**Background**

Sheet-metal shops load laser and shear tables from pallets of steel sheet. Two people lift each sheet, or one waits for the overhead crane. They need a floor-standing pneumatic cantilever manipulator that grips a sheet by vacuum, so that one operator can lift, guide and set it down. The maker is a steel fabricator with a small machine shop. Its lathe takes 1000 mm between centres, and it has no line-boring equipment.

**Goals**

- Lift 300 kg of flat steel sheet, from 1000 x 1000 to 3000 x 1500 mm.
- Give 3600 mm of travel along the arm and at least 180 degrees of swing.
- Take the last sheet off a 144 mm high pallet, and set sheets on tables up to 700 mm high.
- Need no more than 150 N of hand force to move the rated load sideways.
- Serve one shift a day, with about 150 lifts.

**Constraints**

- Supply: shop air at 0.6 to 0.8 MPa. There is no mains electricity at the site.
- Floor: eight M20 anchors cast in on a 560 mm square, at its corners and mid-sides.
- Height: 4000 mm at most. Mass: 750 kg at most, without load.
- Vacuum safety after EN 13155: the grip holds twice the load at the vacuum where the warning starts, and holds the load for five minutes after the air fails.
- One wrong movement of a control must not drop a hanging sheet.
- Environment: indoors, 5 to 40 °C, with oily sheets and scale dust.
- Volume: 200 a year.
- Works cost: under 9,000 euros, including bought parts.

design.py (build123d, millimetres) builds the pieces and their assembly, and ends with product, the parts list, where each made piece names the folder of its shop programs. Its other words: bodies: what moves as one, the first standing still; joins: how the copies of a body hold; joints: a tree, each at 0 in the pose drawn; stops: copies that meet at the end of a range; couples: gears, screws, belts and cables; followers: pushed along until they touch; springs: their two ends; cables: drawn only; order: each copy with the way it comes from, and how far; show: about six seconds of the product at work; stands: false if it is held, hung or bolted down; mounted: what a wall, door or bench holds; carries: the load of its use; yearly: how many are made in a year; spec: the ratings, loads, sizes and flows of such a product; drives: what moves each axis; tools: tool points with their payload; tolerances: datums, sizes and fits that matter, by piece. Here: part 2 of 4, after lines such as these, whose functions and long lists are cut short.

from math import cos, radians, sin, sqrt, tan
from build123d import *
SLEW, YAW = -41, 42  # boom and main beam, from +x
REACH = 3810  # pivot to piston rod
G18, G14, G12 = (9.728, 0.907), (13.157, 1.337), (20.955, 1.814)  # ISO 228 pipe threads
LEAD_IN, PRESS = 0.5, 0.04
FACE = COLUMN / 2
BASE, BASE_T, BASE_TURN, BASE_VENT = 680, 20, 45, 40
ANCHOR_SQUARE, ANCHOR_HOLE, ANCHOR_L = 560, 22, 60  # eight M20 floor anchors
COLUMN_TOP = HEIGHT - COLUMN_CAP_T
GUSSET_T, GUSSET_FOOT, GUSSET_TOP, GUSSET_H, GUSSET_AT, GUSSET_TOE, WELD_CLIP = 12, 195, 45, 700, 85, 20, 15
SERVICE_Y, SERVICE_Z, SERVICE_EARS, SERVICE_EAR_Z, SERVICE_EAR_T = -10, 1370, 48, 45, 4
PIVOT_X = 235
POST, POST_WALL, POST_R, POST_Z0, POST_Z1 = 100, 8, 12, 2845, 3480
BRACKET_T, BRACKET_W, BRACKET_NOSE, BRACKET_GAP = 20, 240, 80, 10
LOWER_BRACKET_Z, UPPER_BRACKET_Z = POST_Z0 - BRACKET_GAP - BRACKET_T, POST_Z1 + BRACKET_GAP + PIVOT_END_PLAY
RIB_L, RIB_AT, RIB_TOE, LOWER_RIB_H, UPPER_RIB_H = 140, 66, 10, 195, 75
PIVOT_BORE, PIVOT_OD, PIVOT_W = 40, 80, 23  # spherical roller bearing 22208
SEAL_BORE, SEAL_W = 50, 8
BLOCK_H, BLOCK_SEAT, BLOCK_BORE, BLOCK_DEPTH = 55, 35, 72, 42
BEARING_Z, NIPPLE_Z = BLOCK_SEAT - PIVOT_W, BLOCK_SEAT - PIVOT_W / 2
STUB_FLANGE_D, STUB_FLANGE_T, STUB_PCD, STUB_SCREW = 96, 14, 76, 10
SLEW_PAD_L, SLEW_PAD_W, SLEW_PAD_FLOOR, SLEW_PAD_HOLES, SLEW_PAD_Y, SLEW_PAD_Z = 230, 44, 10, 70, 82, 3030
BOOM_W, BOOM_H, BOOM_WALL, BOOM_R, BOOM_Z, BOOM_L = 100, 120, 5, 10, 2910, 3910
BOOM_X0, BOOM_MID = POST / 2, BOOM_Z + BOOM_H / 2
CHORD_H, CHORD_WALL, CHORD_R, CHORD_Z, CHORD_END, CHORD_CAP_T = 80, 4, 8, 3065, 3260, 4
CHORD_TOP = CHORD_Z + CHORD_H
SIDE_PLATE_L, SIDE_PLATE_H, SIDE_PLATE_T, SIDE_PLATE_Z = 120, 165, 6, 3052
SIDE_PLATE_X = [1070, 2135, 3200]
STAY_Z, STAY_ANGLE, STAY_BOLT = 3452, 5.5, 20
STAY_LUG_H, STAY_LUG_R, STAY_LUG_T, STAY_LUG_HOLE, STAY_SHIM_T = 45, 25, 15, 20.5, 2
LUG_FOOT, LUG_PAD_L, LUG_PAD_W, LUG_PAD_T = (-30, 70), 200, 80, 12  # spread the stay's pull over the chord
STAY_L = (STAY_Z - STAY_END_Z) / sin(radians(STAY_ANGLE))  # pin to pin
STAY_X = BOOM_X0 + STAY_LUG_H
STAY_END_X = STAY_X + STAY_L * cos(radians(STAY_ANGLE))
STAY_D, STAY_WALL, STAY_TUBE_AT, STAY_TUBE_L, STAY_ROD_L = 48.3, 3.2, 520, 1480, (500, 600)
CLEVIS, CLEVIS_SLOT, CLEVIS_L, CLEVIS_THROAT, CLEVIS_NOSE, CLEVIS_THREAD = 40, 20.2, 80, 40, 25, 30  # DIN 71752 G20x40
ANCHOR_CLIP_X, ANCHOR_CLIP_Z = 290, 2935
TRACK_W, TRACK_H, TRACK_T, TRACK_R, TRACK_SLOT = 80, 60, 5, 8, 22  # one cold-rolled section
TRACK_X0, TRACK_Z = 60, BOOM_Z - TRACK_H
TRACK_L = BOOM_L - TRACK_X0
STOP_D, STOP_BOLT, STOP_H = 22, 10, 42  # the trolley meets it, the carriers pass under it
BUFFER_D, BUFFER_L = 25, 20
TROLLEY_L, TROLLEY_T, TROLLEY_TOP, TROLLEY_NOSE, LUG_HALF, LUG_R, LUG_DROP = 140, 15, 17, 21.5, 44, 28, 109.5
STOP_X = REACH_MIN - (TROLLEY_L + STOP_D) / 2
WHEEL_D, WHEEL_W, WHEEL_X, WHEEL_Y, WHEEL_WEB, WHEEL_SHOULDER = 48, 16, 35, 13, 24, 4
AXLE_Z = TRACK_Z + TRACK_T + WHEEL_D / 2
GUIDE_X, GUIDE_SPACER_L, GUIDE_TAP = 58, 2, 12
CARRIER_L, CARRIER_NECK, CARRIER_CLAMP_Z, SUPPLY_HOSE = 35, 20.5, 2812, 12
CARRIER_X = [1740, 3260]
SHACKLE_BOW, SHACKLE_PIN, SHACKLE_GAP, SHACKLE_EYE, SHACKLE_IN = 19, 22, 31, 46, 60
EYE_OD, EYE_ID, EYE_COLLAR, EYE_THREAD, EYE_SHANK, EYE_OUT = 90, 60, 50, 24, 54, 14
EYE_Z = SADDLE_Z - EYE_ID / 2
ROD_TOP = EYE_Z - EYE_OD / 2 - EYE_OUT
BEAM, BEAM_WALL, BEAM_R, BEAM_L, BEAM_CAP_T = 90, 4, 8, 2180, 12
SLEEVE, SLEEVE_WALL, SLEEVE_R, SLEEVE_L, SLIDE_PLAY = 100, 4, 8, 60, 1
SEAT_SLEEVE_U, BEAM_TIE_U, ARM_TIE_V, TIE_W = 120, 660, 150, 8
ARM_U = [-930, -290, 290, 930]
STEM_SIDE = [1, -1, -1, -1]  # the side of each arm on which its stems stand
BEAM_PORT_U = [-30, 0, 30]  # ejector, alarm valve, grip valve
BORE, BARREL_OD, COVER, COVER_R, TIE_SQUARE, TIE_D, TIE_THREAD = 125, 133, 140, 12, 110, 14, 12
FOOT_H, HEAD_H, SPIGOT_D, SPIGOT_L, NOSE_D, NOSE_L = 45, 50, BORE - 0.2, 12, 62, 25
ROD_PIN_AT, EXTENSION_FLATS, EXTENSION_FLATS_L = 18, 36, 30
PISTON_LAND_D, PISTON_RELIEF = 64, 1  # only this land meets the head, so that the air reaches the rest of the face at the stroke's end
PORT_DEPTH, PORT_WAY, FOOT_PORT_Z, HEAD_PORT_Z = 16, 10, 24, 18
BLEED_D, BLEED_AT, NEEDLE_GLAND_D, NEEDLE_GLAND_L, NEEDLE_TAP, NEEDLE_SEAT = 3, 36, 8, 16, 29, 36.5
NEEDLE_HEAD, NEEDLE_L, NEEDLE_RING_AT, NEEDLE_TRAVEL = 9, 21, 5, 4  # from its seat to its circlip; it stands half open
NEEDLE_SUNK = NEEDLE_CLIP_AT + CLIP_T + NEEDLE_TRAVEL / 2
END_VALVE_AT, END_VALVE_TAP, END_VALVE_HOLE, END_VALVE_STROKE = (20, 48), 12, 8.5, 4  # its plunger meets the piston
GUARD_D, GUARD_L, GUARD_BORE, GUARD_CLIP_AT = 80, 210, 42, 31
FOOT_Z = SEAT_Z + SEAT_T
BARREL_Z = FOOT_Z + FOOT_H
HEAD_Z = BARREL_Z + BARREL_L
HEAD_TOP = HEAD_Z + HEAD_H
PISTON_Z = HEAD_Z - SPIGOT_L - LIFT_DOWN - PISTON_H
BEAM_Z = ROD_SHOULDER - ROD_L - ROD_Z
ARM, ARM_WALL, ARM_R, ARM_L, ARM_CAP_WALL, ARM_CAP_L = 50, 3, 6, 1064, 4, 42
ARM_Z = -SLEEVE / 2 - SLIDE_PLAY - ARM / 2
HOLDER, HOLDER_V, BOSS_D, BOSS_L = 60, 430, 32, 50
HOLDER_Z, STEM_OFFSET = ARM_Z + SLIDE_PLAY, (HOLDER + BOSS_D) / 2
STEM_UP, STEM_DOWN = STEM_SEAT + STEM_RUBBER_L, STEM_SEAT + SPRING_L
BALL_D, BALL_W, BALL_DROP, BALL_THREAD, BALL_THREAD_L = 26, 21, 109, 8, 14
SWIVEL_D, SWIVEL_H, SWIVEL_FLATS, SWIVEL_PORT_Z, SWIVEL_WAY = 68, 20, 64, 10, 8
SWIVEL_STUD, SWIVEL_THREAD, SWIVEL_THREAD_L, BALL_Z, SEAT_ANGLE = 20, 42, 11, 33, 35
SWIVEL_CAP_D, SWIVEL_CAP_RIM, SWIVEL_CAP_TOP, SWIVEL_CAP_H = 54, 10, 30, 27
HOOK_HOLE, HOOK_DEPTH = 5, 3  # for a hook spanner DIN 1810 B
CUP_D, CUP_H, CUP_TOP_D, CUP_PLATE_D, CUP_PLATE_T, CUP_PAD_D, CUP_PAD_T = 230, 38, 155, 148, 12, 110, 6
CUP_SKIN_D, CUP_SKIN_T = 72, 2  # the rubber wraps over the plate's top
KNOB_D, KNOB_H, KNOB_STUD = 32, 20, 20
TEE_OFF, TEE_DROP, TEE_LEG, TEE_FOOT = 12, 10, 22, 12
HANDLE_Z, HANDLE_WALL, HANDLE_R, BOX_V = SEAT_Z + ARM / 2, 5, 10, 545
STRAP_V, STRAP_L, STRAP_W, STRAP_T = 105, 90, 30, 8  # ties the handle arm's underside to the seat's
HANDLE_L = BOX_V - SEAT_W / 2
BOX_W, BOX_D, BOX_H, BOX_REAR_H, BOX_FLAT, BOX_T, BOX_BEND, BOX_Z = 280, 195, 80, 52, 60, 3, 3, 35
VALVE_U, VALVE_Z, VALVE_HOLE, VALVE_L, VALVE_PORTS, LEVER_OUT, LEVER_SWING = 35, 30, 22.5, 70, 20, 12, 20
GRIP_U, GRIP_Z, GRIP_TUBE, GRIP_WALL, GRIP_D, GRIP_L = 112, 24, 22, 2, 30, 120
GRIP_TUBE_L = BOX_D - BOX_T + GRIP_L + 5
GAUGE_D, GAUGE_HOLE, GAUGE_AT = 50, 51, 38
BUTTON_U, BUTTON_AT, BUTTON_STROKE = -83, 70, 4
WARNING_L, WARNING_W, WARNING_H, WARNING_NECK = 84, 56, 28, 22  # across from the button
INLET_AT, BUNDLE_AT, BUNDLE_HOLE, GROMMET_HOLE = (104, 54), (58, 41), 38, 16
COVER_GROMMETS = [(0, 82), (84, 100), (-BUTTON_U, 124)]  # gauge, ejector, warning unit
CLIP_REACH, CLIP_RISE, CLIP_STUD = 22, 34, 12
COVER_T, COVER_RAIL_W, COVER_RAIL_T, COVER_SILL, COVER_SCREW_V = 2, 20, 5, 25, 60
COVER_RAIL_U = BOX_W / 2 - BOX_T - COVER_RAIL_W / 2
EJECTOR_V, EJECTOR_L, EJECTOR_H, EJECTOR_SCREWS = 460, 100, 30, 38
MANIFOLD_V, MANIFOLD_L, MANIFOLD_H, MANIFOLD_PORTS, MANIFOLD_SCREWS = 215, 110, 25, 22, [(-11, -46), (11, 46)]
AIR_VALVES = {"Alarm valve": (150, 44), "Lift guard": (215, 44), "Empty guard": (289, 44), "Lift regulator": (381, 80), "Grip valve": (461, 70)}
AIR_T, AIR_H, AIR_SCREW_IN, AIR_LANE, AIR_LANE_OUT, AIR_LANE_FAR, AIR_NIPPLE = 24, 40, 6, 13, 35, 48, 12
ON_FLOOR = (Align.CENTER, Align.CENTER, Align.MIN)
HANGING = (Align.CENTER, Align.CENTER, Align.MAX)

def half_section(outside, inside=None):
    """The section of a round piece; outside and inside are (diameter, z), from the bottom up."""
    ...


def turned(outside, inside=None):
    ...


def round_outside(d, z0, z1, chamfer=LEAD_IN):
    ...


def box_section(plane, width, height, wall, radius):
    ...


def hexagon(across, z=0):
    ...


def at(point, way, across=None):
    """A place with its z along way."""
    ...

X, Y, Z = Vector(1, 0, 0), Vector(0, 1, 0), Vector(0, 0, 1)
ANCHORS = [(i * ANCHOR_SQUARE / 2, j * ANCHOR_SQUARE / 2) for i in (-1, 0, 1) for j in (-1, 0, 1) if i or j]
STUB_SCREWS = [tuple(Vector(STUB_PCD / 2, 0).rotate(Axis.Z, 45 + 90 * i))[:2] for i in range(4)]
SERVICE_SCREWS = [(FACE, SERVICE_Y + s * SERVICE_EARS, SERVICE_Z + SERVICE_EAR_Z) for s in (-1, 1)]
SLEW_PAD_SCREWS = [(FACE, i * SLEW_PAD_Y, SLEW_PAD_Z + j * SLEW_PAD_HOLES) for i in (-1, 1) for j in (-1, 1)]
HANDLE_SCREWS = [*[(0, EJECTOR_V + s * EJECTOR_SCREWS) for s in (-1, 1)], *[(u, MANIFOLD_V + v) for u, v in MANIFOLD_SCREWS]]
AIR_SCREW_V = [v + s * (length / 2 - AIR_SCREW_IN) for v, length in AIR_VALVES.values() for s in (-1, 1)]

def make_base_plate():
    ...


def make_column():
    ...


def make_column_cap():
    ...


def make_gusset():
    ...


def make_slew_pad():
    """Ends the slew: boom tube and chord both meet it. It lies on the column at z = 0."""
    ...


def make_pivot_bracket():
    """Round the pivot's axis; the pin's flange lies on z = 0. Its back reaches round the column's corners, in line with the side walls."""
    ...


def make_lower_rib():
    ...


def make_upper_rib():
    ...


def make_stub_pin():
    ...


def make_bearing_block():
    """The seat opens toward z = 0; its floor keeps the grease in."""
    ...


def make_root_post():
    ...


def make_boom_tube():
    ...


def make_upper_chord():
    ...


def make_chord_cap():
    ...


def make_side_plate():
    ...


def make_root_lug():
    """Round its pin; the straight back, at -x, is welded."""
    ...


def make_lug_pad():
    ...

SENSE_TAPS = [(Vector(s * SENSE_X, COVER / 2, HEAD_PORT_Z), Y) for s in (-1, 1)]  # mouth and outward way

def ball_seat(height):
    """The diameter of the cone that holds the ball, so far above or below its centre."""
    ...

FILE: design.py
RELIEF, RELIEF_DEPTH = 2.5, 2.2  # behind each fine thread
SWIVEL_TOP, SEAT_FLOOR, SWIVEL_WAY_TOP = SWIVEL_H + SWIVEL_THREAD_L, 20.5, 14
SWIVEL_OUTSIDE = [(SWIVEL_STUD - 2, -CUP_PLATE_T), (SWIVEL_STUD, 1 - CUP_PLATE_T), (SWIVEL_STUD, -RELIEF), (SWIVEL_STUD - RELIEF_DEPTH, -RELIEF), (SWIVEL_STUD - RELIEF_DEPTH, 0),
                  (SWIVEL_D - 1, 0), (SWIVEL_D, LEAD_IN), (SWIVEL_D, SWIVEL_H - 2), (SWIVEL_D - 4, SWIVEL_H), (SWIVEL_THREAD - RELIEF_DEPTH, SWIVEL_H),
                  (SWIVEL_THREAD - RELIEF_DEPTH, SWIVEL_H + RELIEF), (SWIVEL_THREAD, SWIVEL_H + RELIEF), (SWIVEL_THREAD, SWIVEL_TOP - 1), (SWIVEL_THREAD - 2, SWIVEL_TOP)]
SWIVEL_SEAT = [(ball_seat(z - BALL_Z), z) for z in (SEAT_FLOOR, SWIVEL_TOP)]
CAP_BALL, CAP_RECESS = BALL_Z - SWIVEL_H, SWIVEL_THREAD_L + 3
SWIVEL_CAP = ([(SWIVEL_CAP_D - 1, 0), (SWIVEL_CAP_D, LEAD_IN), (SWIVEL_CAP_D, SWIVEL_CAP_RIM), (SWIVEL_CAP_TOP, SWIVEL_CAP_H)],
              [(SWIVEL_THREAD + 1, 0), (SWIVEL_THREAD, LEAD_IN), (SWIVEL_THREAD, SWIVEL_THREAD_L), (SWIVEL_THREAD + 0.4, SWIVEL_THREAD_L), (SWIVEL_THREAD + 0.4, CAP_RECESS),
               (ball_seat(CAP_RECESS - CAP_BALL), CAP_RECESS), (ball_seat(11), CAP_BALL + 11), (18, SWIVEL_CAP_H)])
CUP_PLATE = ([(CUP_PLATE_D, -CUP_PLATE_T), (CUP_PLATE_D, 0)], [(SWIVEL_STUD, -CUP_PLATE_T), (SWIVEL_STUD, -2), (26.5, -2), (26.5, 0)])
CUP_PAD_Z = -CUP_PLATE_T - CUP_PAD_T
CUP_OUTSIDE = [(CUP_D, -CUP_H), (CUP_D - 1, 2.5 - CUP_H), (CUP_TOP_D + 14, -13), (CUP_TOP_D + 4, -11), (CUP_TOP_D + 2, CUP_SKIN_T - 1.5), (CUP_TOP_D - 1, CUP_SKIN_T)]
CUP_INSIDE = [(CUP_D - 8, -CUP_H), (CUP_PLATE_D + 8, CUP_PAD_Z), (CUP_PAD_D + 4, CUP_PAD_Z), (CUP_PAD_D, -CUP_PLATE_T), (CUP_PLATE_D, -CUP_PLATE_T), (CUP_PLATE_D, 0),
              (CUP_SKIN_D, 0), (CUP_SKIN_D + 2, CUP_SKIN_T)]


def make_swivel_base():
    with BuildPart() as part:
        revolve(half_section(SWIVEL_OUTSIDE), Axis.Z)
        revolve(half_section(SWIVEL_SEAT), Axis.Z, mode=Mode.SUBTRACT)
        with GridLocations(0, SWIVEL_FLATS + SWIVEL_D, 1, 2):  # spanner flats
            Box(SWIVEL_D, SWIVEL_D, SWIVEL_H, align=ON_FLOOR, mode=Mode.SUBTRACT)
        with Locations((0, 0, SWIVEL_WAY_TOP)):
            Cylinder(SWIVEL_WAY / 2, SWIVEL_WAY_TOP + CUP_PLATE_T, align=HANGING, mode=Mode.SUBTRACT)
        with Locations(at((0, SWIVEL_FLATS / 2, SWIVEL_PORT_Z), Y)):
            Cylinder(G18[0] / 2, 10, align=HANGING, mode=Mode.SUBTRACT)
            Cylinder((G18[0] - G18[1]) / 2, 13, align=HANGING, mode=Mode.SUBTRACT)
            Cylinder(6 / 2, SWIVEL_FLATS / 2, align=HANGING, mode=Mode.SUBTRACT)
    return part.part


def make_swivel_cap():
    with BuildPart() as part:
        revolve(half_section(*SWIVEL_CAP), Axis.Z)
        with Locations(at((0, SWIVEL_CAP_D / 2, SWIVEL_CAP_RIM / 2), Y)):
            Hole(HOOK_HOLE / 2, HOOK_DEPTH)
    return part.part


def make_cup_plate():
    return turned(*CUP_PLATE)


def make_suction_cup():
    return turned(CUP_OUTSIDE, CUP_INSIDE)


# ---- Handle and control box; the box counts from the bottom of its front face
def make_handle_arm():
    with BuildPart() as part:
        extrude(box_section(Plane.XZ.offset(-BOX_V), ARM, ARM, HANDLE_WALL, HANDLE_R), HANDLE_L)
        with Locations(*[(u, v, -ARM / 2) for u, v in HANDLE_SCREWS]):
            Hole(5 / 2, HANDLE_WALL + 1)
        with Locations(*[at((ARM / 2, v, 0), X) for v in AIR_SCREW_V]):
            Hole(5 / 2, HANDLE_WALL + 1)
    return part.part


def make_handle_strap():
    with BuildPart() as part:
        with BuildSketch():
            RectangleRounded(STRAP_W, STRAP_L, 5)
        extrude(amount=STRAP_T)
    return part.part


SLOPE_L = sqrt((BOX_D - BOX_FLAT) ** 2 + (BOX_H - BOX_REAR_H) ** 2)
SLOPE_WAY = Vector(0, BOX_D - BOX_FLAT, BOX_REAR_H - BOX_H).normalized()
GAUGE_PLACE = at(Vector(0, BOX_FLAT, BOX_H) + SLOPE_WAY * GAUGE_AT, X.cross(SLOPE_WAY), SLOPE_WAY)
BUTTON_PLACE, WARNING_PLACE = [at(Vector(s * BUTTON_U, BOX_FLAT, BOX_H) + SLOPE_WAY * BUTTON_AT, X.cross(SLOPE_WAY), SLOPE_WAY) for s in (1, -1)]
INLET_CLAMP_AT = (INLET_AT[0] + CLIP_REACH, INLET_AT[1])
REAR_HOLES = [(s * u, z, d) for s in (-1, 1) for u, z, d in ((VALVE_U, VALVE_Z, VALVE_HOLE), (GRIP_U, GRIP_Z, GRIP_TUBE + 0.4))]
FRONT_HOLES = [(*INLET_AT, VALVE_HOLE), (*INLET_CLAMP_AT, 6.6), (*BUNDLE_AT, BUNDLE_HOLE)]


def box_profile(plane, inset):
    """The box's side view, so far inside its skin."""
    slope = (BOX_H - BOX_REAR_H) / (BOX_D - BOX_FLAT)
    drop = inset * SLOPE_L / (BOX_D - BOX_FLAT)
    with BuildSketch(plane) as profile:
        Polygon((inset, 0), (BOX_D - inset, 0), (BOX_D - inset, BOX_REAR_H - drop + inset * slope),
                (BOX_FLAT - (drop - inset) / slope, BOX_H - inset), (inset, BOX_H - inset), align=None)
        fillet([corner for corner in profile.vertices() if corner.Y > 1], BOX_BEND + BOX_T - inset)
    return profile.sketch


def make_box_hood():
    with BuildPart() as part:
        extrude(box_profile(Plane.YZ, 0), BOX_W / 2, both=True)
        extrude(box_profile(Plane.YZ, BOX_T), BOX_W / 2, both=True, mode=Mode.SUBTRACT)
        for v, holes in ((0, FRONT_HOLES), (BOX_D, REAR_HOLES)):
            for u, z, d in holes:
                with Locations(at((u, v, z), Y)):
                    Hole(d / 2, BOX_T + 1)
        for place, d in ((GAUGE_PLACE, GAUGE_HOLE), (BUTTON_PLACE, VALVE_HOLE), (WARNING_PLACE, VALVE_HOLE)):
            with Locations(place):
                Hole(d / 2, BOX_T + 1)
    return part.part


def make_box_side():
    with BuildPart() as part:
        extrude(box_profile(Plane.XY, BOX_T), BOX_T)
    return part.part


COVER_SCREWS = [(i * COVER_RAIL_U, BOX_D / 2 + j * COVER_SCREW_V) for i in (-1, 1) for j in (-1, 1)]


def make_box_frame():
    """A U that stiffens the front under the handle arm, and takes the cover's screws."""
    with BuildPart() as part:
        with BuildSketch():
            with Locations((0, BOX_T)):
                Rectangle(BOX_W - 2 * BOX_T, BOX_D - 4 * BOX_T, align=(Align.CENTER, Align.MIN))
            with Locations((0, BOX_T + COVER_SILL)):
                RectangleRounded(2 * COVER_RAIL_U - COVER_RAIL_W, BOX_D, 10, align=(Align.CENTER, Align.MIN), mode=Mode.SUBTRACT)
        extrude(amount=COVER_RAIL_T)
        with Locations(*COVER_SCREWS):
            Hole(5 / 2)
    return part.part


def make_box_cover():
    with BuildPart() as part:
        with BuildSketch():
            RectangleRounded(BOX_W - 2, BOX_D - 2, 3)
            for holes, d in ((COVER_SCREWS, 6), (COVER_GROMMETS, GROMMET_HOLE)):
                with Locations(*[(u, v - BOX_D / 2) for u, v in holes]):
                    Circle(d / 2, mode=Mode.SUBTRACT)
        extrude(amount=COVER_T)
    return part.part


def make_grip_tube():
    with BuildPart() as part:
        with BuildSketch():
            Circle(GRIP_TUBE / 2)
            Circle(GRIP_TUBE / 2 - GRIP_WALL, mode=Mode.SUBTRACT)
        extrude(amount=GRIP_TUBE_L)
    return part.part


# ---- Standard parts
def ring(bore, outside, height):
    return turned([(outside, 0), (outside, height)], [(bore, 0), (bore, height)])


def screw(d, length, head, height, key, button=False):
    """ISO 4762, or ISO 7380 with a button head."""
    crown = [(head, 0.15 * height), (0.9 * head, 0.4 * height), (0.7 * head, 0.75 * height), (0.42 * head + 0.5, height)] if button else [(head, 0.9 * height), (head - 0.2 * height, height)]
    with BuildPart() as part:
        revolve(half_section([(d - 1.2, -length), (d, 0.6 - length), (d, 0), (head, 0), *crown]), Axis.Z)
        extrude(hexagon(key, height), -0.55 * height, mode=Mode.SUBTRACT)
    return part.part


def hex_bolt(d, length, across, height):
    with BuildPart() as part:
        revolve(half_section([(d - 1.2, -length), (d, 0.6 - length), (d, 0)]), Axis.Z)
        extrude(hexagon(across), height)
    return part.part


def set_screw(d, length, key):
    with BuildPart() as part:
        revolve(half_section([(d - 1.2, -length), (d, 0.6 - length), (d, 0)]), Axis.Z)
        extrude(hexagon(key), -0.4 * length, mode=Mode.SUBTRACT)
    return part.part


def stud(d, length):
    return turned([(d - 1.2, -length), (d, 0.6 - length), (d, 0)])


def shoulder_screw(d, length, thread_d, thread_l, head, height, key):
    """ISO 7379."""
    end = -length - thread_l
    with BuildPart() as part:
        revolve(half_section([(thread_d - 2, end), (thread_d, end + 1), (thread_d, -length), (d, -length), (d, 0), *round_outside(head, 0, height, 1)]), Axis.Z)
        extrude(hexagon(key, height), -0.55 * height, mode=Mode.SUBTRACT)
    return part.part


def nut(d, across, height, collar=0):
    corner = across / cos(radians(30))
    edge = (corner - across) * 0.4
    with BuildPart() as part:
        extrude(hexagon(across), height)
        revolve(half_section([(across - 0.2, 0), (corner + 0.2, edge), (corner + 0.2, height - edge), (across - 0.2, height)]), Axis.Z, mode=Mode.INTERSECT)
        if collar:
            revolve(half_section([(0.94 * across, height), (0.8 * across, height + collar)]), Axis.Z)
        Hole(d / 2)
    return part.part


def o_ring(bore, cord):
    with BuildPart() as part:
        Torus((bore + cord) / 2, cord / 2)
    return part.part


def lip_seal(bore, outside, height):
    """A U section that opens toward +z."""
    lip, middle = (outside - bore) / 4, (outside + bore) / 2
    with BuildPart() as part:
        revolve(half_section([(outside, 0), (outside, height)], [(bore, 0), (bore, height)]), Axis.Z)
        revolve(half_section([(middle + lip / 2, height / 2), (middle + lip, height)], [(middle - lip / 2, height / 2), (middle - lip, height)]), Axis.Z, mode=Mode.SUBTRACT)
    return part.part


def split_ring(bore, outside, height, gap):
    """A circlip, a spring pin or a guide ring."""
    with BuildPart() as part:
        with BuildSketch():
            Circle(outside / 2)
            Circle(bore / 2, mode=Mode.SUBTRACT)
            Rectangle(outside, gap, align=(Align.MIN, Align.CENTER), mode=Mode.SUBTRACT)
        extrude(amount=height)
    return part.part


# ---- Bought units
PIVOT_RACE = 72


def make_pivot_inner():
    """The inner ring with its two rows of rollers."""
    with BuildPart() as part:
        with Locations((0, 0, PIVOT_W / 2)):
            Sphere(PIVOT_RACE / 2)
            Cylinder(PIVOT_RACE, PIVOT_W - 4, mode=Mode.INTERSECT)
            Cylinder(SEAL_BORE / 2, PIVOT_W)
            Hole(PIVOT_BORE / 2)
    return part.part


def make_pivot_outer():
    with BuildPart() as part:
        with Locations((0, 0, PIVOT_W / 2)):
            Cylinder(PIVOT_OD / 2, PIVOT_W)
            Sphere(PIVOT_RACE / 2 + 0.03, mode=Mode.SUBTRACT)
    return part.part


def make_track():
    """Its lips' underside lies on z = 0."""
    with BuildPart() as part:
        with BuildSketch(Plane.YZ):
            with Locations((0, TRACK_H / 2)):
                RectangleRounded(TRACK_W, TRACK_H, TRACK_R)
                RectangleRounded(TRACK_W - 2 * TRACK_T, TRACK_H - 2 * TRACK_T, TRACK_R - TRACK_T, mode=Mode.SUBTRACT)
            Rectangle(TRACK_SLOT, TRACK_H, mode=Mode.SUBTRACT)
        extrude(amount=TRACK_L)
        with Locations(at((STOP_X - TRACK_X0, 0, STOP_H), Y)):
            Hole((STOP_BOLT + 1) / 2, TRACK_W)
    return part.part


def make_grease_nipple():
    with BuildPart() as part:
        revolve(half_section([(6, -6), (6, 0), (4.5, 4), (4.5, 7), (6.5, 8.5), (6.5, 10), (4, 12)]), Axis.Z)
        extrude(hexagon(8), 3)
    return part.part


def make_tip_buffer():
    """Rubber on an M8 stud."""
    return turned([(8, -23), (8, 0), (BUFFER_D, 0), (BUFFER_D, BUFFER_L - 3), (BUFFER_D - 6, BUFFER_L)])


def make_stop_bush():
    """Rubber on a steel tube, which stands between the track's sides."""
    half = TRACK_W / 2 - TRACK_T
    return turned([(14, -half), (14, 5 - half), (STOP_D, 5 - half), (STOP_D, half - 5), (14, half - 5), (14, half)], [(STOP_BOLT + 0.2, -half), (STOP_BOLT + 0.2, half)])


def make_clevis():
    """Round its pin, which lies along y; the rod enters from +z."""
    with BuildPart() as part:
        with BuildSketch(Plane.XZ) as side:
            with Locations((0, -CLEVIS_NOSE)):
                Rectangle(CLEVIS, CLEVIS_NOSE + CLEVIS_L - CLEVIS_THREAD, align=(Align.CENTER, Align.MIN))
            chamfer(side.vertices().group_by(Axis.Y)[0], 11)
            Circle(STAY_BOLT / 2 + 0.1, mode=Mode.SUBTRACT)
        extrude(amount=CLEVIS / 2, both=True)
        revolve(half_section([(34, CLEVIS_THROAT), (34, CLEVIS_L)]), Axis.Z)
        Box(CLEVIS, CLEVIS_SLOT, 2 * CLEVIS_THROAT, mode=Mode.SUBTRACT)
        with Locations((0, 0, CLEVIS_THROAT)):
            Cylinder(STAY_BOLT / 2, CLEVIS_L, align=ON_FLOOR, mode=Mode.SUBTRACT)
    return part.part


SERVICE_OUTLET = (40, -52, 30)


def make_service_unit():
    """Lockable valve, filter-regulator and gauge, on a wall bracket at x = 0."""
    with BuildPart() as part:
        with Locations((0, 0, SERVICE_EAR_Z - 20)):
            Box(SERVICE_EAR_T, 2 * SERVICE_EARS + 20, 60, align=(Align.MIN, Align.CENTER, Align.CENTER))
        with Locations((SERVICE_EAR_T, 0, 0)):
            Box(70, 70, 56, align=(Align.MIN, Align.CENTER, Align.CENTER))
        with Locations((40, 0, 28)):
            Cylinder(27, 30, align=ON_FLOOR)
            Cylinder(21, 80, align=ON_FLOOR)
        with Locations((40, 0, -28)):
            Cylinder(29, 125, align=HANGING)
            Cylinder(7, 150, align=HANGING)
        with Locations(at((74, 0, 0), X)):
            Cylinder(21, 20, align=ON_FLOOR)
        with Locations((40, 35, 0)):
            Box(46, 44, 46, align=(Align.CENTER, Align.MIN, Align.CENTER))
        with Locations(at((63, 57, 0), X)):
            Cylinder(16, 22, align=ON_FLOOR)
        with Locations(at((40, 0, 0), Y)):
            Cylinder(11, 105, align=ON_FLOOR)
            Cylinder(11, 62, align=HANGING)
        with Locations(SERVICE_OUTLET):
            Cylinder(9, 32, align=HANGING)
        with Locations(*[at((0, s * SERVICE_EARS, SERVICE_EAR_Z), X) for s in (-1, 1)]):
            Hole(6.6 / 2, SERVICE_EAR_T + 1)
    return part.part


def clamp_jaws(length):
    """Two jaws round the supply hose, along z; a screw through their lugs, at +x, draws them shut."""
    with BuildPart() as jaws:
        Cylinder(SUPPLY_HOSE, length)
        with Locations((SUPPLY_HOSE + 2, 0, 0)):
            Box(12, 12, 12)
        with Locations(at((SUPPLY_HOSE + 3, 6, 0), Y)):
            Cylinder(3.5, 3, align=ON_FLOOR)
        Box(2 * SUPPLY_HOSE, 1, length, align=(Align.MIN, Align.CENTER, Align.CENTER), mode=Mode.SUBTRACT)
        with Locations(at((SUPPLY_HOSE + 3, 0, 0), Y)):
            Cylinder(2, 2)
        Hole(SUPPLY_HOSE / 2)
    return jaws.part


def make_hose_carrier():
    """Stands on the track's lips at z = 0. Its clamp holds the hose across the track, so that the loops stack side by side."""
    clamp = CARRIER_CLAMP_Z - TRACK_Z - TRACK_T
    with BuildPart() as part:
        with Locations((0, 0, 4)):
            Box(CARRIER_L, 16, 16, align=ON_FLOOR)
            Box(CARRIER_L - 5, CARRIER_NECK, -4 - clamp, align=HANGING)
        with Locations((0, 0, -TRACK_T - 0.2)):
            Box(CARRIER_L - 5, TRACK_SLOT + 12, 4, align=HANGING)
        with Locations(*[at((0, s * 20, 11), Y) for s in (-1, 1)]):
            Cylinder(11, 12)
        with Locations(at((0, 0, 11), Y)):
            Cylinder(4, 34)
        with Locations(at((0, 0, clamp), Y, -Z)):
            add(clamp_jaws(30))
    return part.part


def make_boom_clamp():
    """On a stalk with an M5 stud; the hose lies along x."""
    with BuildPart() as part:
        Cylinder(5 / 2, 8, align=HANGING)
        Cylinder(6, CLIP_REACH - 9, align=ON_FLOOR)
        with Locations(at((0, 0, CLIP_REACH), X, Z)):
            add(clamp_jaws(16))
    return part.part


def offset_clip(head):
    """On a stalk with an M6 stud; it reaches out along x, and the hose lies along z."""
    with BuildPart() as part:
        Cylinder(6 / 2, CLIP_STUD, align=HANGING)
        Cylinder(6, CLIP_RISE + 8, align=ON_FLOOR)
        with Locations((0, 0, CLIP_RISE)):
            Box(CLIP_REACH - 9, 8, 16, align=(Align.MIN, Align.CENTER, Align.CENTER))
        with Locations((CLIP_REACH, 0, CLIP_RISE)):
            add(head)
    return part.part


def make_guard_clip():
    return offset_clip(Pos(0, 0, -8) * ring(SUPPLY_HOSE + 3, 2 * SUPPLY_HOSE, 16))


def make_inlet_clamp():
    return offset_clip(Rot(0, 0, 90) * clamp_jaws(16))


def make_shackle_bow():
    """Hangs from its pin's axis, y."""
    leg, drop = (SHACKLE_GAP + SHACKLE_BOW) / 2, SHACKLE_PIN / 2 + SHACKLE_IN - SHACKLE_GAP / 2
    with BuildPart() as part:
        with BuildSketch(Plane.XY.offset(-drop)):
            with Locations((0, leg)):
                Circle(SHACKLE_BOW / 2)
        revolve(axis=Axis((0, 0, -drop), (-1, 0, 0)), revolution_arc=180)
        with GridLocations(0, 2 * leg, 1, 2):
            Cylinder(SHACKLE_BOW / 2, drop, align=HANGING)
            Cylinder(SHACKLE_EYE / 2, SHACKLE_BOW + 1, rotation=(90, 0, 0))
        with Locations(at((0, 0, 0), Y)):
            Hole(SHACKLE_PIN / 2 + 0.1)
    return part.part


SHACKLE_HALF = SHACKLE_GAP / 2 + SHACKLE_BOW + 0.5
SHACKLE_PIN_L = 2 * SHACKLE_HALF + 21


def make_shackle_pin():
    return turned([(SHACKLE_PIN - 2, -SHACKLE_PIN_L), (SHACKLE_PIN, 1 - SHACKLE_PIN_L), (SHACKLE_PIN, 0), (32, 0), (32, 7), (26, 12)])


EYE_FOOT = -EYE_OD / 2 - 1


def swivel_head(play):
    return [(EYE_THREAD + play, EYE_FOOT), (EYE_THREAD + play, EYE_FOOT + 6), (34 + play, EYE_FOOT + 6), (34 + play, EYE_FOOT + 12 + play)]


def make_swivel_eye():
    """Round the middle of its ring."""
    with BuildPart() as part:
        Torus((EYE_OD + EYE_ID) / 4, (EYE_OD - EYE_ID) / 4, rotation=(90, 0, 0))
        revolve(half_section([(EYE_COLLAR, EYE_FOOT), (EYE_COLLAR, EYE_FOOT + 13), (EYE_COLLAR - 14, EYE_FOOT + 17)]), Axis.Z)
        revolve(half_section(swivel_head(0.06)), Axis.Z, mode=Mode.SUBTRACT)
    return part.part


def make_swivel_stud():
    with BuildPart() as part:
        revolve(half_section([(EYE_THREAD - 3, -EYE_OD / 2 - EYE_SHANK), (EYE_THREAD, 2 - EYE_OD / 2 - EYE_SHANK), *swivel_head(0)[1:]]), Axis.Z)
        with Locations(at((0, 0, ROD_TOP - ROD_PIN_AT - EYE_Z), Y)):
            Hole(6 / 2, EYE_THREAD)
    return part.part


def make_cushion_needle():
    """Its plain head carries an O-ring; screwed home, its cone shuts the bleed."""
    head, root, seat = NEEDLE_GLAND_D - 0.1, NEEDLE_GLAND_D - 2.4, NEEDLE_SUNK + NEEDLE_TRAVEL / 2 - NEEDLE_SEAT
    groove = [(d, s - NEEDLE_RING_AT) for d, s in ((head, -1), (root, -1), (root, 1), (head, 1))]
    with BuildPart() as part:
        revolve(half_section([(BLEED_D - 1.5, seat - 3), (BLEED_D + 1, seat + 2), (BLEED_D + 1, -NEEDLE_L), (6, -NEEDLE_L), (6, -NEEDLE_HEAD), (head, -NEEDLE_HEAD), *groove, (head, 0)]), Axis.Z)
        Box(NEEDLE_GLAND_D, 1, 1.5, align=HANGING, mode=Mode.SUBTRACT)
    return part.part


def fitting_section(thread, stub, bore, body, length):
    return half_section([(thread[0] - 1, -stub), (thread[0], 0.5 - stub), (thread[0], 0), (body, 0), (body, length)], [(bore, -stub), (bore, length)])


def push_in_fitting(thread, stub, across, length, bore):
    with BuildPart() as part:
        revolve(fitting_section(thread, stub, 0, across - 1.5, length), Axis.Z)
        extrude(hexagon(across), 8)
        Hole(bore / 2)
    return part.part


PORT_HOSE, PORT_PILOT, PORT_NIPPLE = 24, 42, 30


def make_exhaust_throttle():
    """For a G1/2 port: air comes in freely through its silencer, and leaves past the screw on its end."""
    with BuildPart() as part:
        revolve(fitting_section(G12, 12, PORT_WAY, 22, 1), Axis.Z)
        extrude(hexagon(24), 16)
        revolve(half_section([(21, 16), (19, 34), (11, 34), (11, 38), (6, 38), (6, 45)]), Axis.Z)
    return part.part


def make_lock_valve():
    """Screwed into a G1/2 port; hose and pilot line leave along +x, and the pilot line runs on along -x. One screw sets the flow in, the other the flow out."""
    with BuildPart() as part:
        revolve(fitting_section(G12, 12, PORT_WAY, 26, 8), Axis.Z)
        with Locations((0, 0, 8)):
            Box(34, 34, 42, align=ON_FLOOR)
            with GridLocations(0, 18, 1, 2):
                Cylinder(5, 54, align=ON_FLOOR)
        for z, d, side in ((PORT_HOSE, 18, X), (PORT_PILOT, 10, X), (PORT_PILOT, 10, -X)):
            with Locations(at((0, 0, z), side)):
                Cylinder(d / 2, PORT_NIPPLE, align=ON_FLOOR)
    return part.part


INTERLOCK_PORTS, END_VALVE_PORTS, SIGNAL_NIPPLE = 26, (48, 32), 22  # heights of their swivelling ports: in, out
END_VALVE_NOSE = 2 - HEAD_H - SPIGOT_L
PLUNGER_TIP, PLUNGER_COLLAR = -HEAD_H - SPIGOT_L - PISTON_RELIEF - END_VALVE_STROKE, END_VALVE_NOSE + 14


def make_load_interlock():
    """Screwed into a G1/8 tap, which is its pilot: it has no pilot hose. The signal passes along x."""
    with BuildPart() as part:
        revolve(half_section([(G18[0] - 1, -7), (G18[0], -6.5), (G18[0], 0), (13, 0), (13, 10), (18, 10), (18, 40), (15, 42)]), Axis.Z)
        extrude(hexagon(14), 8)
        with Locations(at((0, 0, INTERLOCK_PORTS), X)):
            Cylinder(11 / 2, 2 * SIGNAL_NIPPLE)
    return part.part


def make_end_valve():
    """Screwed into a G1/4 port at z = 0; its nose reaches through the head."""
    with BuildPart() as part:
        revolve(half_section([(8, END_VALVE_NOSE), (8, -10), (G14[0] - 1, -10), (G14[0], -9.5), (G14[0], 0), (16, 0), (16, 20), (19, 22), (19, 56), (16, 58)]), Axis.Z)
        extrude(hexagon(17), 12)
        with Locations(*[at((0, 0, z), X) for z in END_VALVE_PORTS]):
            Cylinder(11 / 2, SIGNAL_NIPPLE, align=ON_FLOOR)
        room = PLUNGER_COLLAR + 2 + END_VALVE_STROKE + 1
        revolve(half_section([(4.06, END_VALVE_NOSE), (4.06, PLUNGER_COLLAR), (5.6, PLUNGER_COLLAR), (5.6, room)]), Axis.Z, mode=Mode.SUBTRACT)
    return part.part


def make_end_plunger():
    return turned([(3, PLUNGER_TIP), (4, PLUNGER_TIP + LEAD_IN), (4, PLUNGER_COLLAR), (5.5, PLUNGER_COLLAR), (5.5, PLUNGER_COLLAR + 2)])


ARM_VALVE_L, MANIFOLD_TAP, MANIFOLD_SENSE = 46, 11, 30
MANIFOLD_OUTLETS = [at((i * ARM / 2, j * MANIFOLD_PORTS, -MANIFOLD_H / 2), i * X, -Z) for i, j in ((-1, -1), (-1, 1), (1, 1), (1, -1))]
MANIFOLD_INLET = at((0, MANIFOLD_L / 2, -MANIFOLD_H / 2), Y)
MANIFOLD_SENSING = [at((0, s * MANIFOLD_SENSE, -MANIFOLD_H), -Z) for s in (-1, 0, 1)]  # lift guard, warning unit, gauge


def make_manifold():
    """Hangs from z = 0: one inlet at +y, an outlet for each arm, and three sensing ports below."""
    with BuildPart() as part:
        Box(ARM, MANIFOLD_L, MANIFOLD_H, align=HANGING)
        with Locations(MANIFOLD_INLET, *MANIFOLD_OUTLETS):
            Cylinder(G14[0] / 2, MANIFOLD_TAP, align=HANGING, mode=Mode.SUBTRACT)
        with Locations(*MANIFOLD_OUTLETS):
            Cylinder(4, ARM / 2, align=HANGING, mode=Mode.SUBTRACT)
        with Locations(MANIFOLD_INLET):
            Cylinder(5, MANIFOLD_L / 2 + MANIFOLD_PORTS + 8, align=HANGING, mode=Mode.SUBTRACT)
        with Locations(*MANIFOLD_SENSING):
            Cylinder(G18[0] / 2, MANIFOLD_TAP, align=HANGING, mode=Mode.SUBTRACT)
        with Locations(*MANIFOLD_SCREWS):
            Hole(5.5 / 2)
    return part.part


def make_arm_valve():
    """A small straight ball valve; a removable key turns the square spindle, sunk in a collar toward +x."""
    with BuildPart() as part:
        revolve(fitting_section(G14, 8, 0, 16, ARM_VALVE_L), Axis.Z)
        extrude(hexagon(20), 26)
        with Locations(at((18, 0, 16), X)):
            Cylinder(6, 10, align=HANGING)
            Cylinder(4.5, 6, align=HANGING, mode=Mode.SUBTRACT)
            Box(5, 5, 8, align=HANGING)
        Hole(6 / 2)
    return part.part

def make_arm_tee():
    """Its foot lies on the arm at z = 0; the hose comes in along -x, and leaves both ways along y."""
    with BuildPart() as part:
        Cylinder(5, TEE_FOOT, align=ON_FLOOR)
        Box(TEE_OFF + 4, 8, TEE_FOOT - 2, align=(Align.MIN, Align.CENTER, Align.MIN))
        with Locations(*[at((TEE_OFF, 0, TEE_DROP), leg) for leg in (X, Y, -Y)]):
            Cylinder(6.5, TEE_LEG, align=ON_FLOOR)
        with Locations(*[at(Vector(TEE_OFF, 0, TEE_DROP) + leg * TEE_LEG, leg) for leg in (X, Y, -Y)]):
            Cylinder(7.5, 9, align=HANGING)
        Hole(4.3 / 2)
    return part.part


def lane_port(row, way, hose, along=0, out=AIR_LANE_OUT):
    """An elbow on a valve's face; the hoses run along the valves in three rows."""
    return Vector(along, row * AIR_LANE, out), way, hose


def side_port(name, way, along, hose):
    """A nipple on a valve's end, top or underside."""
    return way * (AIR_H / 2 if way.Y else AIR_VALVES[name][1] / 2) + (X if way.Y else Y) * along + Z * (AIR_T / 2), way, hose


AIR_PORTS = {
    "Alarm valve": {"rod end": lane_port(-1, Y, 6, out=AIR_LANE_FAR), "onward": lane_port(-1, X, 6, out=AIR_LANE_FAR), "vacuum": side_port("Alarm valve", -Y, -10, 6)},
    "Lift guard": {"loaded": lane_port(1, X, 10), "empty": side_port("Lift guard", X, 0, 10), "out": side_port("Lift guard", Y, 0, 10), "vacuum": side_port("Lift guard", -Y, 0, 6)},
    "Empty guard": {"in": side_port("Empty guard", X, 0, 10), "out": side_port("Empty guard", -X, 0, 10), "vacuum": lane_port(-1, X, 6)},
    "Lift regulator": {"in": lane_port(0, X, 10, 12), "loaded": lane_port(1, -X, 10, -12), "empty": side_port("Lift regulator", -X, 0, 10)},
    "Grip valve": {"release": lane_port(1, X, 6), "grip": side_port("Grip valve", X, 0, 6), "released": lane_port(-1, -X, 6),
                   "cups": side_port("Grip valve", -Y, -20, 10), "beam": side_port("Grip valve", -Y, 20, 10)},
}
WHISTLE_PORT, WHISTLE_TAP = at((10, -AIR_H / 2, AIR_T / 2), -Y), 8


def air_valve(name, *caps):
    """Lies on the handle arm at z = 0; x runs toward the box, and y is up. Caps are (place, diameter, length)."""
    length = AIR_VALVES[name][1]
    with BuildPart() as part:
        Box(length, AIR_H, AIR_T, align=ON_FLOOR)
        for root, way, hose in AIR_PORTS[name].values():
            if root.Z > AIR_T:
                with Locations((root.X, root.Y, 0)):
                    Cylinder(hose / 2 + 3, root.Z + hose / 2 + 3, align=ON_FLOOR)
            with Locations(at(root, way)):
                Cylinder(hose / 2 + 2, AIR_NIPPLE, align=ON_FLOOR)
        for place, d, height in caps:
            with Locations(place):
                Cylinder(d / 2, height, align=ON_FLOOR)
        with GridLocations(length - 2 * AIR_SCREW_IN, 0, 2, 1):
            Hole(5.5 / 2)
    return part.part


def make_alarm_valve():
    with BuildPart() as part:
        add(air_valve("Alarm valve"))
        with Locations(WHISTLE_PORT):
            Cylinder(G18[0] / 2, WHISTLE_TAP, align=HANGING, mode=Mode.SUBTRACT)
    return part.part


def make_lift_regulator():
    """Its two settings lie under sealed caps."""
    return air_valve("Lift regulator", *[(at((-s * 18, s * AIR_H / 2, AIR_T / 2), s * Y), 22, 20) for s in (1, -1)])


def make_grip_valve():
    """The cups vent through the silencer under it."""
    return air_valve("Grip valve", (at((0, -AIR_H / 2, AIR_T / 2), -Y), 16, 26))


def make_whistle():
    with BuildPart() as part:
        revolve(half_section([(G18[0], -6), (G18[0], 0), (13, 0), (13, 40)]), Axis.Z)
        extrude(hexagon(14), 8)
        with Locations((4, 0, 20)):
            Box(8, 14, 5, mode=Mode.SUBTRACT)
    return part.part


def make_star_knob():
    with BuildPart() as part:
        with BuildSketch(Plane.XY.offset(KNOB_H / 2)):
            Circle(KNOB_D / 2)
            with PolarLocations(KNOB_D / 2 + 2, 6):
                Circle(5, mode=Mode.SUBTRACT)
        extrude(amount=KNOB_H / 2)
        revolve(half_section([(6.8, -KNOB_STUD), (8, 0.6 - KNOB_STUD), (8, 0), (14, 0), (18, KNOB_H / 2)]), Axis.Z)
    return part.part


def make_arm_cap():
    """Its floor lies on the arm's end at z = 0."""
    with BuildPart() as part:
        with BuildSketch(Plane.XY.offset(ARM_CAP_WALL)):
            RectangleRounded(ARM + 2 * ARM_CAP_WALL, ARM + 2 * ARM_CAP_WALL, ARM_R)
        extrude(amount=-ARM_CAP_L)
        fillet(part.edges().group_by(Axis.Z)[-1], 3)
        with BuildSketch():
            RectangleRounded(ARM - 1, ARM - 1, ARM_R - 0.5)
        extrude(amount=-ARM_CAP_L, mode=Mode.SUBTRACT)
    return part.part


def cable_tie(tube):
    """Round a square tube, and the hoses on its +x side."""
    half = tube / 2
    with BuildPart() as part:
        for grow, mode in ((1.2, Mode.ADD), (0, Mode.SUBTRACT)):
            with BuildSketch() as band:
                side = half + grow
                Polygon((-side, -side), (side, -side), (side + 11, -10), (side + 11, 10), (side, side), (-side, side), align=None)
                fillet(band.vertices(), 4 + grow)
            extrude(amount=TIE_W / 2, both=True, mode=mode)
    return part.part


VALVE_PORT_L = 12
LIFT_PORTS = {"supply": (VALVE_PORTS, 0, 8), "up": (0, 0, 10), "down": (-VALVE_PORTS, 0, 6)}  # x, y, hose
VACUUM_PORTS = {"grip": (VALVE_PORTS, 0, 6), "supply": (0, 0, 6), "release": (-VALVE_PORTS, 0, 6)}


def lever_valve(ports):
    """Its shoulder lies on the panel's inside at z = 0; the lever swings about x."""
    pivot, slot = BOX_T + LEVER_OUT, 3.02 / cos(radians(LEVER_SWING))
    with BuildPart() as part:
        Box(60, 30, VALVE_L, align=HANGING)
        Cylinder(11, pivot + 12, align=ON_FLOOR)
        for x, y, hose in ports.values():
            with Locations((x, y, -VALVE_L)):
                Cylinder(hose / 2 + 3, VALVE_PORT_L, align=HANGING)
        with Locations(at((0, 0, pivot), X)):
            Cylinder(7.05, 10.1, mode=Mode.SUBTRACT)
        with BuildSketch(Plane.YZ):
            flare = slot + 13 * tan(radians(LEVER_SWING))
            Polygon((-slot, pivot), (slot, pivot), (flare, pivot + 13), (-flare, pivot + 13), align=None)
        extrude(amount=3.2, both=True, mode=Mode.SUBTRACT)
    return part.part


def make_valve_lever():
    with BuildPart() as part:
        Cylinder(7, 10, rotation=(0, 90, 0))
        revolve(half_section([(6, 0), (6, 35), (12, 35), (18, 60), (14, 65)]), Axis.Z)
    return part.part


BUTTON_PORT, BUTTON_NECK = (-26, 0, -24), 12


def make_lowering_valve():
    """Its shoulder lies under the panel, whose outside is z = 0; its neck shrouds the button."""
    with BuildPart() as part:
        with Locations((0, 0, -BOX_T)):
            Box(28, 28, 30, align=HANGING)
            Cylinder(11, BOX_T + BUTTON_NECK, align=ON_FLOOR)
        with Locations(at(BUTTON_PORT, X)):
            Cylinder(5, 14, align=ON_FLOOR)
        revolve(half_section([(18.1, -BUTTON_STROKE), (18.1, 2), (16.1, 2), (16.1, BUTTON_NECK)]), Axis.Z, mode=Mode.SUBTRACT)
    return part.part


def make_lowering_button():
    return turned([(18, 0), (18, 2), (16, 2), (16, BUTTON_NECK - 2), (14, BUTTON_NECK - 1)])


GAUGE_STEM, GAUGE_DEPTH, GAUGE_CLAMP_T = 38, 22, 1.5
GAUGE_CLAMP_Z = -GAUGE_DEPTH - 1 - GAUGE_CLAMP_T


def make_vacuum_gauge():
    with BuildPart() as part:
        revolve(half_section([(12, -GAUGE_STEM), (12, -GAUGE_DEPTH), (GAUGE_D, -GAUGE_DEPTH), (GAUGE_D, 0), (60, 0), (58, 4), (50, 4), (50, 2)], [(0, -GAUGE_STEM), (0, 2)]), Axis.Z)
    return part.part


def make_gauge_clamp():
    """A U whose legs bear on the panel's inside."""
    with BuildPart() as part:
        with Locations((0, 0, -BOX_T)):
            Box(20, GAUGE_HOLE + 8, -GAUGE_CLAMP_Z - BOX_T, align=HANGING)
            Box(20, GAUGE_HOLE + 8 - 2 * GAUGE_CLAMP_T, -GAUGE_CLAMP_Z - BOX_T - GAUGE_CLAMP_T, align=HANGING, mode=Mode.SUBTRACT)
        Hole(13 / 2)
    return part.part


def make_warning_unit():
    """Stands on the panel at z = 0, by a threaded neck that ends in its vacuum port: lamp toward +x, sounder in the middle, the cell's lid behind it."""
    with BuildPart() as part:
        with BuildSketch():
            RectangleRounded(WARNING_L, WARNING_W, 6)
        extrude(amount=WARNING_H)
        fillet(part.edges().group_by(Axis.Z)[-1], 3)
        revolve(half_section([(12, -WARNING_NECK), (12, -12), (22, -12), (22, 0)]), Axis.Z)
        with Locations((30, 0, WARNING_H)):
            Cone(7, 5, 6, align=ON_FLOOR)
        with Locations((8, 0, WARNING_H)), PolarLocations(7, 6):
            Hole(3 / 2, 2)
        with BuildSketch(Plane.XY.offset(WARNING_H)), Locations((-21, 0)):
            RectangleRounded(30, WARNING_W - 10, 3)
            RectangleRounded(28, WARNING_W - 12, 2, mode=Mode.SUBTRACT)
        extrude(amount=-1, mode=Mode.SUBTRACT)
    return part.part


INLET_OUT, INLET_IN, INLET_SOCKET = 24, 16, 18
Y_L, Y_PITCH, Y_COLLET = 38, 16, 15


def make_inlet_fitting():
    """A bulkhead union; its collar lies on the panel's outside at z = 0."""
    with BuildPart() as part:
        extrude(hexagon(27), 6)
        revolve(half_section([(22, -INLET_IN), (22, 6), (20, 6), (20, INLET_OUT)]), Axis.Z)
        with Locations(at((0, 0, -INLET_IN), -Z)):
            Hole(SUPPLY_HOSE / 2, INLET_SOCKET)
    return part.part


def make_inlet_y():
    """Its stem plugs into the union's collet, whose mouth is z = 0; its two outlets lie along x."""
    with BuildPart() as part:
        revolve(half_section([(SUPPLY_HOSE - 1, -INLET_SOCKET), (SUPPLY_HOSE, 1 - INLET_SOCKET), (SUPPLY_HOSE, 5), (Y_COLLET + 1, 8), (Y_COLLET + 1, 12)]), Axis.Z)
        with BuildSketch(Plane.XY.offset(12)):
            SlotCenterToCenter(Y_PITCH, Y_COLLET + 1)
        extrude(amount=10)
        with Locations((0, 0, Y_L)), GridLocations(Y_PITCH, 0, 2, 1):
            Cylinder(Y_COLLET / 2, Y_L - 20, align=HANGING)
    return part.part


def grommet(hole, sheet):
    return turned([(hole + 4, -2), (hole + 4, 0), (hole, 0), (hole, sheet), (hole + 2, sheet), (hole, sheet + 2)], [(hole - 5.5, -2), (hole - 5.5, sheet + 2)])


EJECTOR_SUCTION = (0, -32, -45)


def make_ejector():
    """Hangs from z = 0: inlet at +y, silencer at -y, filter and non-return valve below."""
    with BuildPart() as part:
        Box(30, EJECTOR_L, EJECTOR_H, align=HANGING)
        with Locations(at((0, -EJECTOR_L / 2, -EJECTOR_H / 2 - 3), Y)):
            Cylinder(11, 36, align=HANGING)
        with Locations((0, 0, -EJECTOR_H)):
            Cylinder(15, 26, align=HANGING)
            Cylinder(10, 44, align=HANGING)
        with Locations(at(EJECTOR_SUCTION, Y)):
            Cylinder(8, 22, align=ON_FLOOR)
        with Locations(at((0, EJECTOR_L / 2, -EJECTOR_H / 2), Y)):
            Cylinder(G18[0] / 2, 8, align=HANGING, mode=Mode.SUBTRACT)
        with Locations(*[(0, s * EJECTOR_SCREWS, 0) for s in (-1, 1)]):
            Hole(5.5 / 2, EJECTOR_H + 1)
    return part.part


ELBOW_OUT, ELBOW_NIPPLE = 14, 22


def make_elbow():
    with BuildPart() as part:
        extrude(hexagon(14), 6)
        revolve(half_section([(G18[0], -6), (G18[0], 0), (13, 0), (13, 21)]), Axis.Z)
        with Locations(at((0, 0, ELBOW_OUT), X)):
            Cylinder(6, ELBOW_NIPPLE, align=ON_FLOOR)
    return part.part


def make_grip():
    return turned([(GRIP_D + 4, 0), (GRIP_D + 4, 4), (GRIP_D - 2, 8), (GRIP_D, GRIP_L / 2), (GRIP_D - 1, GRIP_L), (GRIP_D - 7, GRIP_L + 4)],
                  [(GRIP_TUBE - 0.7, 0), (GRIP_TUBE - 0.7, GRIP_L), (0, GRIP_L), (0, GRIP_L + 4)])


# ---- Where the links stand
BOOM = Pos(PIVOT_X, 0, 0) * Rot(0, 0, SLEW)
HANGER = BOOM * Pos(REACH, 0, 0)
TROLLEY = HANGER * Pos(0, 0, AXLE_Z)
FRAME = HANGER * Pos(0, 0, BEAM_Z) * Rot(0, 0, YAW - SLEW)
BOX = FRAME * Pos(0, BOX_V, BOX_Z)
BASE_PLACE = Rot(0, 0, BASE_TURN)
STAY = BOOM * Pos(STAY_X, 0, STAY_Z) * Rot(0, 90 + STAY_ANGLE, 0)
STAY_ENDS = [STAY, STAY * Pos(0, 0, STAY_L) * Rot(0, 180, 0)]
STAY_PLUGS = [STAY * Pos(0, 0, STAY_TUBE_AT) * Rot(0, 180, 0), STAY * Pos(0, 0, STAY_TUBE_AT + STAY_TUBE_L)]
BLOCKS = [BOOM * Pos(0, 0, POST_Z0), BOOM * Pos(0, 0, POST_Z1) * Rot(0, 180, 0)]
PIVOT_SEALS = [block * at((0, 0, SEAL_W), -Z) for block in BLOCKS]  # their lips face outward: they keep dirt out and let spent grease pass
BRACKETS = [Pos(PIVOT_X, 0, LOWER_BRACKET_Z), Pos(PIVOT_X, 0, UPPER_BRACKET_Z + BRACKET_T) * Rot(180, 0, 0)]
HUBS = [TROLLEY * at((i * WHEEL_X, 0, 0), j * Y, X) for i in (-1, 1) for j in (-1, 1)]
GUIDES = [TROLLEY * at((i * GUIDE_X, 0, -TROLLEY_NOSE), -Z) for i in (-1, 1)]
CARRIERS = [BOOM * Pos(x, 0, TRACK_Z + TRACK_T) for x in CARRIER_X]
ARMS = [FRAME * Pos(u, 0, ARM_Z) for u in ARM_U]
SLEEVES = [*[FRAME * Pos(u, -SLIDE_PLAY, -SLIDE_PLAY) for u in ARM_U], *[FRAME * Pos(s * SEAT_SLEEVE_U, -SLIDE_PLAY, SLIDE_PLAY) for s in (-1, 1)]]
CUP_SITES = [(u, side, end) for u, side in zip(ARM_U, STEM_SIDE) for end in (-1, 1)]
HOLDERS = [FRAME * Pos(u, end * HOLDER_V, HOLDER_Z) for u, side, end in CUP_SITES]
STEMS = [FRAME * Pos(u + side * STEM_OFFSET, end * HOLDER_V, HOLDER_Z) * Rot(0, 0, 90 + 90 * end) for u, side, end in CUP_SITES]
CUPS = [stem * Pos(0, 0, -BALL_DROP - BALL_Z) for stem in STEMS]
BOTH_ENDS = [Rot(0, 0, 0), Rot(180, 0, 0)]
STEM_ENDS = [stem * end * Pos(0, 0, z) for stem in STEMS for end, z in zip(BOTH_ENDS, (STEM_UP, STEM_DOWN))]
TEES = [arm * at((0, 0, -ARM / 2), -Z, -X if u > 0 else X) for arm, u in zip(ARMS, ARM_U)]
SPIGOTS = [FRAME * Pos(0, 0, BARREL_Z), FRAME * Pos(0, 0, HEAD_Z) * Rot(180, 0, 0)]
PORT_Z = [FOOT_Z + FOOT_PORT_Z, HEAD_Z + HEAD_PORT_Z]
PORTS = [FRAME * at((COVER / 2, 0, z), X, way * Z) for z, way in zip(PORT_Z, (1, -1))]
NEEDLES = [FRAME * at((0, COVER / 2 - NEEDLE_SUNK, z), Y) for z in PORT_Z]
SENSE_ELBOW, INTERLOCK = [FRAME * at(mouth + Z * HEAD_Z, outward, -Z) for mouth, outward in SENSE_TAPS]
END_VALVE = FRAME * Pos(*END_VALVE_AT, HEAD_TOP)
PISTON_PLACE = FRAME * Pos(0, 0, PISTON_Z)
MANIFOLD = FRAME * Pos(0, MANIFOLD_V, HANDLE_Z - ARM / 2)
ARM_VALVES = [MANIFOLD * outlet for outlet in MANIFOLD_OUTLETS]
SENSING_FITTINGS = [MANIFOLD * place for place in MANIFOLD_SENSING]
AIR_PLACES = {name: FRAME * at((ARM / 2, v, HANDLE_Z), X, Y) for name, (v, _) in AIR_VALVES.items()}
BUTTON, WARNING = BOX * BUTTON_PLACE, BOX * WARNING_PLACE
VALVES = [BOX * at((s * VALVE_U, BOX_D - BOX_T, VALVE_Z), Y, X) for s in (1, -1)]
LEVERS = [valve * Pos(0, 0, BOX_T + LEVER_OUT) for valve in VALVES]
EJECTOR = FRAME * Pos(0, EJECTOR_V, HANDLE_Z - ARM / 2)
ELBOW = EJECTOR * at((0, EJECTOR_L / 2, -EJECTOR_H / 2), Y, -Z)
INLET = BOX * at((INLET_AT[0], 0, INLET_AT[1]), -Y, Z)
INLET_Y = BOX * at((INLET_AT[0], INLET_IN, INLET_AT[1]), Y, X)
INLET_CLAMP = BOX * at((INLET_CLAMP_AT[0], 0, INLET_CLAMP_AT[1]), -Y, -X)
BOOM_CLIP = BOOM * at((ANCHOR_CLIP_X, BOOM_W / 2, ANCHOR_CLIP_Z), Y, X)
GUARD_CLIP = FRAME * Pos(GUARD_CLIP_AT, 0, HEAD_TOP + GUARD_L)
SERVICE = Pos(FACE, SERVICE_Y, SERVICE_Z)
BEAM_FITTINGS = [FRAME * at((u, BEAM / 2, 0), Y) for u in BEAM_PORT_U]
SLEW_PADS = [at((FACE, s * SLEW_PAD_Y, SLEW_PAD_Z), X, -s * Z) for s in (-1, 1)]
STOP = BOOM * at((STOP_X, 0, TRACK_Z + STOP_H), Y)
WHEELS = [hub * at((0, 0, WHEEL_Y + WHEEL_W), -Z) for hub in HUBS]
CUP_FITTINGS = [cup * at((0, SWIVEL_FLATS / 2, SWIVEL_PORT_Z), Y, X) for cup in CUPS]
BEAM_FITTING_L, CUP_FITTING_L = 22, 18


def copies(piece, places):
    return [place * piece for place in places]


if __name__ == "__main__":
    assembly = Compound(children=[
        BASE_PLACE * make_base_plate(),  # Base plate-1
        Pos() * make_column(),  # Column-1
        Pos(0, 0, COLUMN_TOP) * make_column_cap(),  # Column cap-1
        *copies(make_gusset(), [Rot(0, 0, 90 * i) * at((FACE, s * GUSSET_AT + GUSSET_T / 2, BASE_T), -Y, X) for i in range(4) for s in (-1, 1)]),  # Gusset
        *copies(make_pivot_bracket(), BRACKETS),  # Pivot bracket
        *copies(make_lower_rib(), [at((FACE, s * RIB_AT - GUSSET_T / 2, LOWER_BRACKET_Z), Y, X) for s in (-1, 1)]),  # Lower rib
        *copies(make_upper_rib(), [at((FACE, s * RIB_AT + GUSSET_T / 2, UPPER_BRACKET_Z + BRACKET_T), -Y, X) for s in (-1, 1)]),  # Upper rib
        *copies(stud(20, ANCHOR_L), [BASE_PLACE * Pos(x, y, ANCHOR_L) for x, y in ANCHORS]),  # Anchor stud
        *copies(ring(21, 37, 3), [BASE_PLACE * Pos(x, y, BASE_T) for x, y in ANCHORS]),  # Anchor washer
        *copies(nut(20, 30, 18), [BASE_PLACE * Pos(x, y, BASE_T + 3) for x, y in ANCHORS]),  # Anchor nut
        *copies(make_slew_pad(), SLEW_PADS),  # Slew pad
        *copies(ring(8.4, 16, 1.6), [at(point, X) * Pos(0, 0, SLEW_PAD_FLOOR) for point in SLEW_PAD_SCREWS]),  # Slew pad washer
        *copies(screw(8, 20, 13, 8, 6), [at(point, X) * Pos(0, 0, SLEW_PAD_FLOOR + 1.6) for point in SLEW_PAD_SCREWS]),  # Slew pad screw, thread lock
        SERVICE * make_service_unit(),  # Service unit-1
        *copies(screw(6, 16, 10, 6, 5), [at(point, X) * Pos(0, 0, SERVICE_EAR_T) for point in SERVICE_SCREWS]),  # Service unit screw
        *copies(make_stub_pin(), BRACKETS),  # Stub pin
        *copies(screw(STUB_SCREW, 30, 16, 10, 8), [bracket * at((x, y, -STUB_FLANGE_T), -Z) for bracket in BRACKETS for x, y in STUB_SCREWS]),  # Stub pin screw, thread lock
        *copies(make_pivot_inner(), [block * Pos(0, 0, BEARING_Z) for block in BLOCKS]),  # Pivot bearing inner
        *copies(make_pivot_outer(), [block * Pos(0, 0, BEARING_Z) for block in BLOCKS]),  # Pivot bearing outer
        *copies(lip_seal(SEAL_BORE - 0.4, PIVOT_OD + 0.2, SEAL_W), PIVOT_SEALS),  # Pivot seal
        *copies(make_bearing_block(), BLOCKS),  # Bearing block
        *copies(make_grease_nipple(), [block * at((0, POST / 2, NIPPLE_Z), Y) for block in BLOCKS]),  # Grease nipple
        BOOM * Pos(0, 0, POST_Z0 + BLOCK_H) * make_root_post(),  # Root post-1
        BOOM * Pos(0, 0, BOOM_MID) * make_boom_tube(),  # Boom tube-1
        BOOM * Pos(0, 0, CHORD_Z + CHORD_H / 2) * make_upper_chord(),  # Upper chord-1
        BOOM * at((CHORD_END, 0, CHORD_Z + CHORD_H / 2), X, Y) * make_chord_cap(),  # Chord cap-1
        *copies(make_side_plate(), [BOOM * at((x, s * BOOM_W / 2, SIDE_PLATE_Z), s * Y, X) for x in SIDE_PLATE_X for s in (-1, 1)]),  # Side plate
        BOOM * at((STAY_X, STAY_LUG_T / 2, STAY_Z), -Y, X) * make_root_lug(),  # Root lug-1
        BOOM * Pos(STAY_END_X + sum(LUG_FOOT) / 2, 0, CHORD_TOP) * make_lug_pad(),  # Lug pad-1
